Laboratories that process many liquid samples at once need a disposable deep-well plate with 96 square, round-bottomed wells. Staff and robots fill it, shake it, spin it, freeze it and throw it away. Each well is closed with adhesive film or heat-sealed foil, and no sample may reach its neighbour. The plate meets water, ethanol and dilute bleach.

It must work in equipment that laboratories already own. Nests and centrifuge carriers have four round corners and take the standard footprint. For fast spins, a support mat of 108 x 72 x 3 mm lies centred on the carrier floor. Robots grip the long sides near mid-length, 10 to 20 mm above the bench, with pads 20 mm wide. A gloved hand must feel which way round the plate lies. Plates are stored in stacks of five, and a stacked plate must not touch the sealing surface below.

The maker is a cleanroom plastics moulder. Its tools open in one straight line, without side slides, and it has no labour for trimming by hand.

| Need | Target or limit |
|---|---|
| Yearly volume | 500,000 |
| Factory cost, with tooling spread over three years | €0.60 at most |
| Footprint (ANSI/SLAS 1) | 127.76 x 85.48 mm, ±0.25; corner radius 3.18 mm |
| Flange (ANSI/SLAS 3) | 2.41 mm high, at least 1.27 mm wide |
| Wells (ANSI/SLAS 4) | 8 x 12 at 9 mm; A1 14.38 and 11.24 mm from the edges |
| Working fill | 1.0 mL a well, at least 2.5 mm below the brim |
| Height | 27 mm at most |
| Empty mass | 60 g at most |
| Ten-minute spin, filled | 2,000 g without the mat; 4,000 g on it |
| Robot grip | 26 N |
| Sideways play between stacked plates | 0.5 mm each way at most |
| Temperature | Freezer at -80 °C; autoclave at 121 °C, unloaded |

---

**What the spin asks**

The centrifuge sets the structure. I allow 52 g for the plate, and 96 wells of 1 mL of water add 96 g. Together they weigh 1.45 N. At 2,000 g that becomes 1.45 x 2,000 = 2,900 N, all of it on the foot. At 4,000 g it is 5,800 N, but then the mat can help. The robot's 26 N is small, though it falls on a thin side wall.

**One millilitre under a 27 mm ceiling**

Separate wells, each with its own walls, would cool evenly. But at 9 mm pitch, two 0.6 mm walls and 1 mm of tool steel between them leave a mouth of 6.8 mm, or 46 mm². With a round bottom and 2.5 mm of headroom, 1 mL then needs about 26 mm of depth. Over a floor 3.4 mm up, the plate would stand 29 mm high.

So neighbours share their walls. The mouth is 8.2 mm square and the divider 0.8 mm at its top. A draft of 0.5 degrees a side lets the cores out, and thickens the divider to about 1.05 mm near the bottom of the square part. The bowl has a radius of 3.9 mm, which nearly fills the square at that level, and a short flare joins the two. The well is 21.0 mm deep and holds 1.22 mL to the brim. At 1 mL, the free height is 220 mm³ / 67 mm² = 3.3 mm.

**A plastic for both the autoclave and the freezer**

Polystyrene moulds well but softens below 121 °C. Polycarbonate survives the autoclave, but the plate has about 58 cm³ of plastic, which at 1.2 g/cm³ weighs 70 g. That is over the limit, and the resin costs more. Medical polypropylene gives 52 g, resists the listed liquids and can weld to a heat-sealing foil. I leave it unpigmented. Its price is its strength, with a yield of about 30 MPa, and its brittleness in the cold.

A separate skirt of stiffer plastic round a polypropylene well block would ease the loads. It also needs a second tool and a joining step, which the €0.60 aim speaks against. The plate is one moulding.

**Where the bottoms hang**

The cups could stand on the bench and carry the spin directly. Then they would press on the seal of the plate below, and the mat would lift the whole flange 3 mm off the carrier floor. They have to hang.

Two neighbours set the height. The sealing grid stands 0.9 mm above the deck, so that film touches only the grid. The recess inside the foot drops 1.5 mm over the deck of the plate below. That grid therefore reaches 2.4 mm into the upper plate, while the mat reaches 3.0 mm. I put a flat pad under each cup at 2.6 mm. It clears the grid below by 0.2 mm, and on the mat it carries the plate with the foot 0.4 mm off the floor.

Each pad is 4.2 mm across, and the floor above it is 0.8 mm thick. At 4,000 g a pad takes on average 5,800 / 96 = 60 N over 14 mm², or 4.3 MPa.

Where two round cups meet, the tool would run up into a knife edge. A rounded bar along each line of cups fills that crease at 4.7 mm above the bench, where the cups are still 0.6 mm apart.

**Getting the load from block to foot**

The well block hangs from a 1.1 mm deck inside a 1.1 mm skirt. The gap under the deck is 2.9 mm along the sides and 5.9 mm at the ends. Spread round the block's 366 mm outline, 2,900 N is 7.9 N/mm. Without ribs, the deck would bend at 7.9 x 2.9 / 2 x 6 / 1.1² = 57 MPa along the sides, and at about twice that at the ends. Even a 2 mm deck would reach yield at the ends, and it would add mass and cooling time.

Twenty-six ribs bridge the gap instead: six on each long side, one at every second divider, and seven at each end, one at every divider. They are 1.1 mm thick at the deck and taper to 0.74 mm at their feet. Their webs are at least 12.2 mm deep. A side rib takes 18 mm of the outline, or 142 N, which gives about 12 MPa of mean shear if the load spreads evenly. Spaced at 18 mm, the side ribs leave 17 mm clear, so a 20 mm gripper pad always has a rib behind it.

The end ribs cross the wider gap, and there bending counts for more. Four at each end would see about 33 MPa, which is above yield. Seven share the same load at about 33 x 4 / 7 = 19 MPa, and the six more ribs weigh only half a gram together.

The foot has a problem of its own. It must leave room inside for the next plate's deck, so it starts almost under the skirt's outer face. Along the sides, its middle lies 1.3 mm outboard of the middle of the skirt wall. With 6.8 N/mm on the foot, a bare skirt would see 6.8 x 1.3 x 6 / 1.1² = 44 MPa, and the foot would roll. On the long sides, each rib therefore continues as a gusset, rising at 50 degrees from the skirt's foot into the crease between two outer cups. The end ribs have sloping legs, with a 2 mm radius where leg meets web.

**Stacking and finding A1**

The recess is 123.9 x 82.0 mm at its mouth. The skirt narrows upwards by 1 degree a side, which leaves 0.28 mm of play each way on the plate below. The step inside the foot and the feet of the ribs land on the lower deck. Each plate adds 22.0 mm to a stack.

A chamfer of about 5.5 mm marks the H1 corner. Taken down through the flange, it would remove one of the round corners that nests locate on. It stops on a ledge 11.5 mm above the bench, so the flange stays whole.

**A tool that leaves nothing to trim**

At 500,000 a year, a hardened injection mould pays. It parts at the underside of the flange. One half forms the wells, the deck and the outside, and the other forms cups, ribs and recess. Every wall is drafted to suit, so no slides are needed.

A cold runner with edge gates would be cheaper to build but has to be cut off. Four valve-gated hot drops shut in the mould and leave a finished plate. Gates on the cups would put marks on the support pads and feed through 0.8 mm floors. I put them in the foot, a thick section, below the middle side rib of each quarter. Each mark is 1.2 mm across in a foot at least 1.74 mm wide, and sunk 0.05 mm so that the plate does not rock on it. A stripper plate round the cores pushes on the grid and deck, and leaves no pin marks.

**From press to bag**

There are no bought parts and no assembly. Films, foils and the support mat are the laboratory's own. A robot takes the plate out, and it cools flat. Each well is air-tested, and the plates are stacked in fives and bagged.

**Check against the brief**

*Sizes.* Footprint, corner radius and well positions are met as drawn. The ±0.25 mm is to be tested on first mouldings, because a shift of 0.2% in shrinkage uses it up over the length. The flange is met at 2.41 mm high and at least 1.64 mm wide. Height is met at 24.4 mm, mass at 52 g, and working fill at 3.3 mm below the brim.

*Stacking.* Play is met at 0.28 mm each way. Clearance over the bare grid below is 0.2 mm as drawn but to be tested, since the film's thickness and any warp come out of it.

*Spin at 2,000 g without the mat.* Missed, and the weakest point. Evenly loaded, the end ribs see about 19 MPa, but ribs near the middle of each side take more than their share, and I estimate a sag of about 1.6 mm in the 2.6 mm under the cups. Creep over ten minutes will add sag, and may bring the middle cups down to the floor. The well block must be made stiffer before release, within the 2.6 mm of height and 8 g of mass still free. How much deeper or thicker it has to be is still to be worked out with the creep of polypropylene and the stress in the worst rib, and then tested in a spin. The model does not have this stiffening yet.

*Spin at 4,000 g on the mat.* To be tested. Pad pressure is low, but a mat that squeezes by more than 0.4 mm lets the foot share the load.

*Grip.* Met: 26 N on 10 mm of one rib, 0.9 mm thick, is about 3 MPa. If the pad presses evenly, the skirt between two ribs bends at no more than 26 / (20 x 10) x 17² / 8 x 6 / 1.1² = 23 MPa, below the yield of 30 MPa.

*Sealing.* To be tested: each well has its own unbroken rim, but the grid must come out of the mould flat.

*Temperature.* To be tested, for knocks at -80 °C and for flatness after the autoclave.

*Volume and cost.* Output is not shown yet: the cycle time, and the tool's life over the 1.5 million plates of three years, are to be settled with the toolmaker. Nor is the €0.60. The single moulding, the polypropylene and the trim-free gates serve it, but resin, press time, tooling, air test and bagging must be priced before release.

Two trade-offs remain. The ribs are as thick as the deck, so the deck may sink above them, but it seals nothing. The deck also carries no row letters or column numbers, so the chamfer alone shows the way round.

design.py (build123d, millimetres) builds the pieces and their assembly, and ends with product, the parts list, where each made piece names the folder of its shop programs. Its other words: bodies: what moves as one, the first standing still; order: each copy with the way it comes from, and how far; carries: the load of its use; yearly: how many are made in a year; spec: the ratings, loads, sizes and flows of such a product.

FILE: design.py
"""96 square-well U-bottom deep-well plate, 1.2 mL: one polypropylene moulding."""
from math import cos, radians, sqrt, tan

from build123d import *


# Foot flange: ANSI/SLAS 1 footprint, ANSI/SLAS 3 short flange
LENGTH, WIDTH, CORNER_R = 127.76, 85.48, 3.18
FLANGE_H = 2.41
# Stacking recess: 0.3 of play a side on the deck below, which brings the foot in under the skirt
RECESS_L, RECESS_W, RECESS_R, RECESS_H = 123.9, 82.0, 1.8, 1.5

# Skirt and deck
SKIRT_L, SKIRT_W, SKIRT_R = 124.1, 82.2, 2.0  # at the bench
WALL, DRAFT = 1.1, 1.0
DECK_Z = 23.5
CEILING_Z = DECK_Z - WALL
EDGE_R, ROOT_R = 0.4, 0.3
KEY, LEDGE_Z = 5.6, 11.5  # chamfer at the H1 corner, and the ledge where it ends

# Wells: ANSI/SLAS 4, centred, so that A1 lies 14.38 and 11.24 from the edges
COLUMNS, ROWS, PITCH = 12, 8, 9.0
SPAN_L, SPAN_W = (COLUMNS - 1) * PITCH, (ROWS - 1) * PITCH
HEIGHT = 24.4
MOUTH, MOUTH_R = 8.2, 0.4
FINE_DRAFT = 0.5  # wells and ribs
RIM_L, RIM_W, RIM_R = 109.4, 74.3, 0.5  # raised sealing face

# U bottoms: a ball end, a short neck, and a flare that runs out into the square
CUP_R, CUP_Z, CUP_NECK, FLARE = 4.7, 6.8, 0.6, 40.0  # outside
BOWL_R, BOWL_Z, BOWL_NECK, NECK_DRAFT = 3.9, 7.3, 0.4, 2.0  # inside
PAD_Z = 2.6  # flat under each cup: stands on a support, and clears the sealing face below by 0.2
BRIDGE_R = 2.1  # fills the crease between two cups to a flat land
BLOCK_Z = 10.5  # the cups have merged into one block here

# Side ribs at every second divider, end ribs at every one: under each web, a leg goes on down the skirt to the plate below
RIB, RIB_Z, RIB_PITCH = 1.1, 10.2, 2 * PITCH
END_LEG = 2.4
ARCH_R = 2.0  # between an end rib's web and its leg
GUSSET = 50  # a gusset at this slope ties each side leg to the cups and keeps the foot from rolling over
LEG_FOOT, RIB_ROOT_R = 0.7, 0.25  # the feet are level with the ceiling of the recess

# Marks of four valve gates, sunk into the underside of the foot below the middle rib of each quarter
GATE_D, GATE_SUNK = 1.2, 0.05
GATE_X, GATE_Y = COLUMNS * PITCH / 4, (WIDTH + RECESS_W) / 4


def level(builder, z):
    """The level face at height z."""
    return min(builder.faces().filter_by(Plane.XY), key=lambda face: abs(face.center().Z - z))


def gate_places():
    return GridLocations(2 * GATE_X, 2 * GATE_Y, 2, 2)


def hanging(length, width, top, taper, radius=0):
    """A drafted prism that is length x width at the top and narrows down to the bench."""
    with BuildPart() as prism:
        with BuildSketch():
            Rectangle(length, width)
        extrude(amount=top, taper=taper)
        if radius:
            fillet(prism.edges().group_by(Axis.Z)[1], radius)
    return Location((0, 0, top), (180, 0, 0)) * prism.part


def housing(inset):
    """Skirt and deck as a solid, with the keyed corner; inset by a wall, the room under them."""
    length, width, radius = SKIRT_L - 2 * inset, SKIRT_W - 2 * inset, SKIRT_R - inset
    with BuildPart() as body:
        with BuildSketch():
            RectangleRounded(length, width, radius)
        extrude(amount=LEDGE_Z - inset, taper=DRAFT)
        fillet(level(body, LEDGE_Z - inset).edges(), EDGE_R)
        with BuildSketch() as keyed:
            Rectangle(length, width)
            front_left = keyed.vertices().group_by(Axis.X)[0].sort_by(Axis.Y)[0]
            chamfer(front_left, KEY - inset * (2 - sqrt(2)))
            fillet(keyed.vertices(), radius)
        extrude(amount=DECK_Z - inset, taper=DRAFT)
        fillet(level(body, DECK_Z - inset).edges(), EDGE_R)
    return body.part


def u_bottom(radius, centre, neck_h, top):
    """The round end of a well, flaring up to top."""
    with BuildPart() as cup:
        with BuildSketch(Plane.XZ):
            with BuildLine():
                ball = CenterArc((0, centre), radius, -90, 90 - NECK_DRAFT)
                neck = PolarLine(ball @ 1, neck_h, 90 - NECK_DRAFT)
                flare = PolarLine(neck @ 1, (top - (neck @ 1).Y) / cos(radians(FLARE)), 90 - FLARE)
                Polyline(flare @ 1, (0, top), ball @ 0)
            make_face()
        revolve(axis=Axis.Z)
    return cup.part


def well():
    """The room in one well: 1.22 mL to the brim; the working fill of 1 mL leaves 3.3 of headroom."""
    with BuildPart() as room:
        add(hanging(MOUTH, MOUTH, HEIGHT, FINE_DRAFT, MOUTH_R))
        add(u_bottom(BOWL_R, BOWL_Z, BOWL_NECK, HEIGHT), mode=Mode.INTERSECT)
    return room.part


def bridge(length):
    """A U-shaped bar along X through a line of cups."""
    with BuildPart() as bar:
        with BuildSketch(Plane.YZ):
            with BuildLine():
                arc = CenterArc((0, CUP_Z), BRIDGE_R, NECK_DRAFT - 180, 180 - 2 * NECK_DRAFT)
                left = PolarLine(arc @ 0, BLOCK_Z - CUP_Z, 90 + NECK_DRAFT)
                right = PolarLine(arc @ 1, BLOCK_Z - CUP_Z, 90 - NECK_DRAFT)
                Line(left @ 1, right @ 1)
            make_face()
        extrude(amount=length / 2, both=True)
    return bar.part


def side_ribs():
    """The ribs of the long sides, as walls right across the plate."""
    with BuildPart() as ribs:
        with GridLocations(RIB_PITCH, 0, COLUMNS // 2, 1):
            add(hanging(RIB, WIDTH, CEILING_Z, FINE_DRAFT))
    return ribs.part


def gussets(span):
    """The side ribs, cut to slope from feet that are span apart up into the creases between the outer cups."""
    rise = BLOCK_Z - RECESS_H
    inner = span / 2 - rise / tan(radians(GUSSET))
    with BuildPart() as webs:
        add(side_ribs())
        with BuildSketch(Plane.YZ):
            Polygon((-span / 2, RECESS_H), (span / 2, RECESS_H), (inner, BLOCK_Z), (-inner, BLOCK_Z), align=None)
        extrude(amount=LENGTH / 2, both=True, mode=Mode.SUBTRACT)
    return webs.part


def bays():
    """The rooms between skirt, well block and ribs, rounded at the roots of block and ribs."""
    margin = MOUTH + 2 * WALL
    with BuildPart() as walls:
        add(hanging(SPAN_L + margin, SPAN_W + margin, CEILING_Z, DRAFT, MOUTH_R + WALL / 2))
        add(side_ribs())
        with GridLocations(0, PITCH, 1, ROWS - 1):
            add(hanging(LENGTH, RIB, CEILING_Z, FINE_DRAFT))
    with BuildPart() as rooms:
        add(housing(WALL))
        add(walls.part, mode=Mode.SUBTRACT)
        upper = rooms.edges().filter_by_position(Axis.Z, RECESS_H, HEIGHT)
        fillet([edge for edge in upper if walls.part.is_inside(edge @ 0.5, 0.001)], RIB_ROOT_R)
    return rooms.part


def underside():
    """The room under block and ribs: an arch between the legs, less what hangs into it."""
    length, span = SKIRT_L - 2 * WALL, SKIRT_W - 2 * WALL - 2 * LEG_FOOT
    with BuildPart() as cup:
        add(u_bottom(CUP_R, CUP_Z, CUP_NECK, BLOCK_Z))
        split(bisect_by=Plane.XY.offset(PAD_Z))
    with BuildPart() as room:
        with BuildSketch(Plane.XY.offset(RECESS_H)):
            Rectangle(length - 2 * LEG_FOOT, span)
        with BuildSketch(Plane.XY.offset(RIB_Z)):
            Rectangle(length - 2 * END_LEG, span)
        loft(ruled=True)
        fillet(level(room, RIB_Z).edges().filter_by(Axis.Y), ARCH_R)
        add(gussets(span), mode=Mode.SUBTRACT)
        with GridLocations(PITCH, PITCH, COLUMNS, ROWS):
            add(cup.part, mode=Mode.SUBTRACT)
        with GridLocations(0, PITCH, 1, ROWS):
            add(bridge(SPAN_L), mode=Mode.SUBTRACT)
        with GridLocations(PITCH, 0, COLUMNS, 1):
            add(bridge(SPAN_W), rotation=(0, 0, 90), mode=Mode.SUBTRACT)
    return room.part


def make_plate():
    with BuildPart() as plate:
        # Flange, skirt, deck and sealing rim; the rim's root is sharp, which lessens the sink at the sealing face
        with BuildSketch():
            RectangleRounded(LENGTH, WIDTH, CORNER_R)
        extrude(amount=FLANGE_H, taper=DRAFT)
        fillet(level(plate, FLANGE_H).edges(), EDGE_R)
        add(housing(0))
        fillet(level(plate, FLANGE_H).inner_wires()[0].edges(), ROOT_R)
        with BuildSketch(Plane.XY.offset(DECK_Z)):
            RectangleRounded(RIM_L, RIM_W, RIM_R)
        extrude(amount=HEIGHT - DECK_Z, taper=DRAFT)
        # Stacking recess
        with BuildSketch():
            RectangleRounded(RECESS_L, RECESS_W, RECESS_R)
        extrude(amount=RECESS_H, taper=DRAFT, mode=Mode.SUBTRACT)
        fillet(level(plate, RECESS_H).edges(), ROOT_R)
        # Gate marks
        with BuildSketch():
            with gate_places():
                Circle(GATE_D / 2)
        extrude(amount=GATE_SUNK, mode=Mode.SUBTRACT)
        # Cored out from below
        add(bays(), mode=Mode.SUBTRACT)
        add(underside(), mode=Mode.SUBTRACT)
        # Wells
        with GridLocations(PITCH, PITCH, COLUMNS, ROWS):
            add(well(), mode=Mode.SUBTRACT)
    return plate.part


if __name__ == "__main__":
    plate = make_plate()
    assembly = Compound(children=[
        Location((0, 0, 0)) * plate,  # Plate-1
    ])

GRAMS, FILL_GRAMS = 52, COLUMNS * ROWS  # empty, and 1 mL of water in each well
WEIGHT, FULL_WEIGHT = (round(grams * 0.00981, 2) for grams in (GRAMS, GRAMS + FILL_GRAMS))
GRIP_N, ROLLER_N, SEALER_N = 26, 50, 1500
RCF, FOOT_RCF = 4000, 2000  # on the carrier's support mat, and on its own foot between the carrier's walls
SUPPORT = f"centrifuge support mat {COLUMNS * PITCH:g} x {ROWS * PITCH:g} x 3"  # bears under all the pads
GRIP_AT = [0, -SKIRT_W / 2, DECK_Z / 2]  # middle of the front skirt, between two ribs
FLOOR_Z = round(BOWL_Z - BOWL_R, 1)
A1_AT = [-SPAN_L / 2, SPAN_W / 2, FLOOR_Z]
RIM_AT = [-RIM_L / 2, 0, HEIGHT]
DEPTH = round(HEIGHT - FLOOR_Z, 1)
# The film sticks with 0.3 N/mm: a short peak at each wall across, little over each column of mouths
WALL_N, MOUTH_N = (round(0.3 * stuck, 1) for stuck in (RIM_W, RIM_W - ROWS * MOUTH))
PEEL = [[round((RIM_L - SPAN_L - MOUTH) / 2 + column * PITCH + along, 1), force] for column in range(COLUMNS)
        for along, force in ((0, WALL_N), (0.1, MOUTH_N), (MOUTH - 0.1, MOUTH_N), (MOUTH, WALL_N))]


def act(name, mate, at, by, curve, source="estimated from usual values", plate="grip"):
    """The plate is either gripped and moved, or held while the other hand moves the mate."""
    return {"act": name, "mate": mate, "from": 0, "to": curve[-1][0], plate: "Plate-1", "at": at,
            "by": by, "curve": curve, "source": source}


product = {
    "name": "96 square-well U-bottom deep-well plate, 1.2 mL",
    "yearly": 500_000,
    "pieces": {"Plate": {"folder": "plate", "material": "PP medical", "finish": "translucent white plastic"}},  # natural PP, no pigment
    "bodies": {"plate": ["Plate-1"]},
    "order": [{"put": ["Plate-1"]}],
    "carries": [{"on": ["Plate-1"], "newtons": SEALER_N}],  # heat sealer
    "spec": {
        "size": [LENGTH, WIDTH, HEIGHT],
        "grams": GRAMS,
        "mates": [["Plate-1", "SBS plate"], ["Plate-1", "SBS top"], ["Plate-1", "wells 96"]],
        "wetted": ["Plate-1"],
        "meets": ["water", "ethanol", "bleach", "autoclave"],
        "range_c": [-80, 121],  # autoclaved with no load on it
        "rcf": RCF, "rcf_on": SUPPORT, "rcf_on_foot": FOOT_RCF,
        "loads": [{"on": "Plate-1", "newtons": GRIP_N, "way": [0, 1, 0], "at": GRIP_AT},
                  {"on": "Plate-1", "newtons": round(FOOT_RCF * FULL_WEIGHT), "way": [0, 0, -1]}],  # spread over the wells
        "acts": [
            act("plate grip", "gripper", GRIP_AT, ["bowing of the skirt"], [[0, 0], [0.6, GRIP_N]], "worked"),
            act("lift", "bench", GRIP_AT, [], [[0, 0], [0.5, WEIGHT], [30, WEIGHT]], "worked"),
            act("plate in nest", "SBS nest", GRIP_AT, ["the nest's spring on the flange"],
                [[0, -WEIGHT], [1.6, -WEIGHT], [2.5, 4], [3.8, 2], [4, 8]]),
            act("lower a tip to the well bottom", "tip 1000", A1_AT, ["contact with the bottom"],
                [[0, 0], [DEPTH - 0.1, 0], [DEPTH, 1]], plate="hold"),
            act("press film on", "sealing film", RIM_AT, ["squeeze of the roller"], [[0, 0], [0.5, ROLLER_N]], plate="hold"),
            act("take the filled plate out of the nest", "SBS nest", GRIP_AT, ["the nest's spring on the flange", "liquid"],
                [[0, 0], [0.2, FULL_WEIGHT + 2], [2, FULL_WEIGHT + 2], [2.5, FULL_WEIGHT], [30, FULL_WEIGHT]]),
            act("set the filled plate down for spinning", SUPPORT, GRIP_AT, ["liquid"],
                [[0, -FULL_WEIGHT], [29.8, -FULL_WEIGHT], [30, 0]], "worked"),
            act("seal peel", "sealing film", RIM_AT, ["adhesive"],
                [[0, 0], [0.1, WALL_N], *PEEL, [RIM_L - 0.1, WALL_N], [RIM_L, 0]], "worked", plate="hold"),
        ],
    },
}
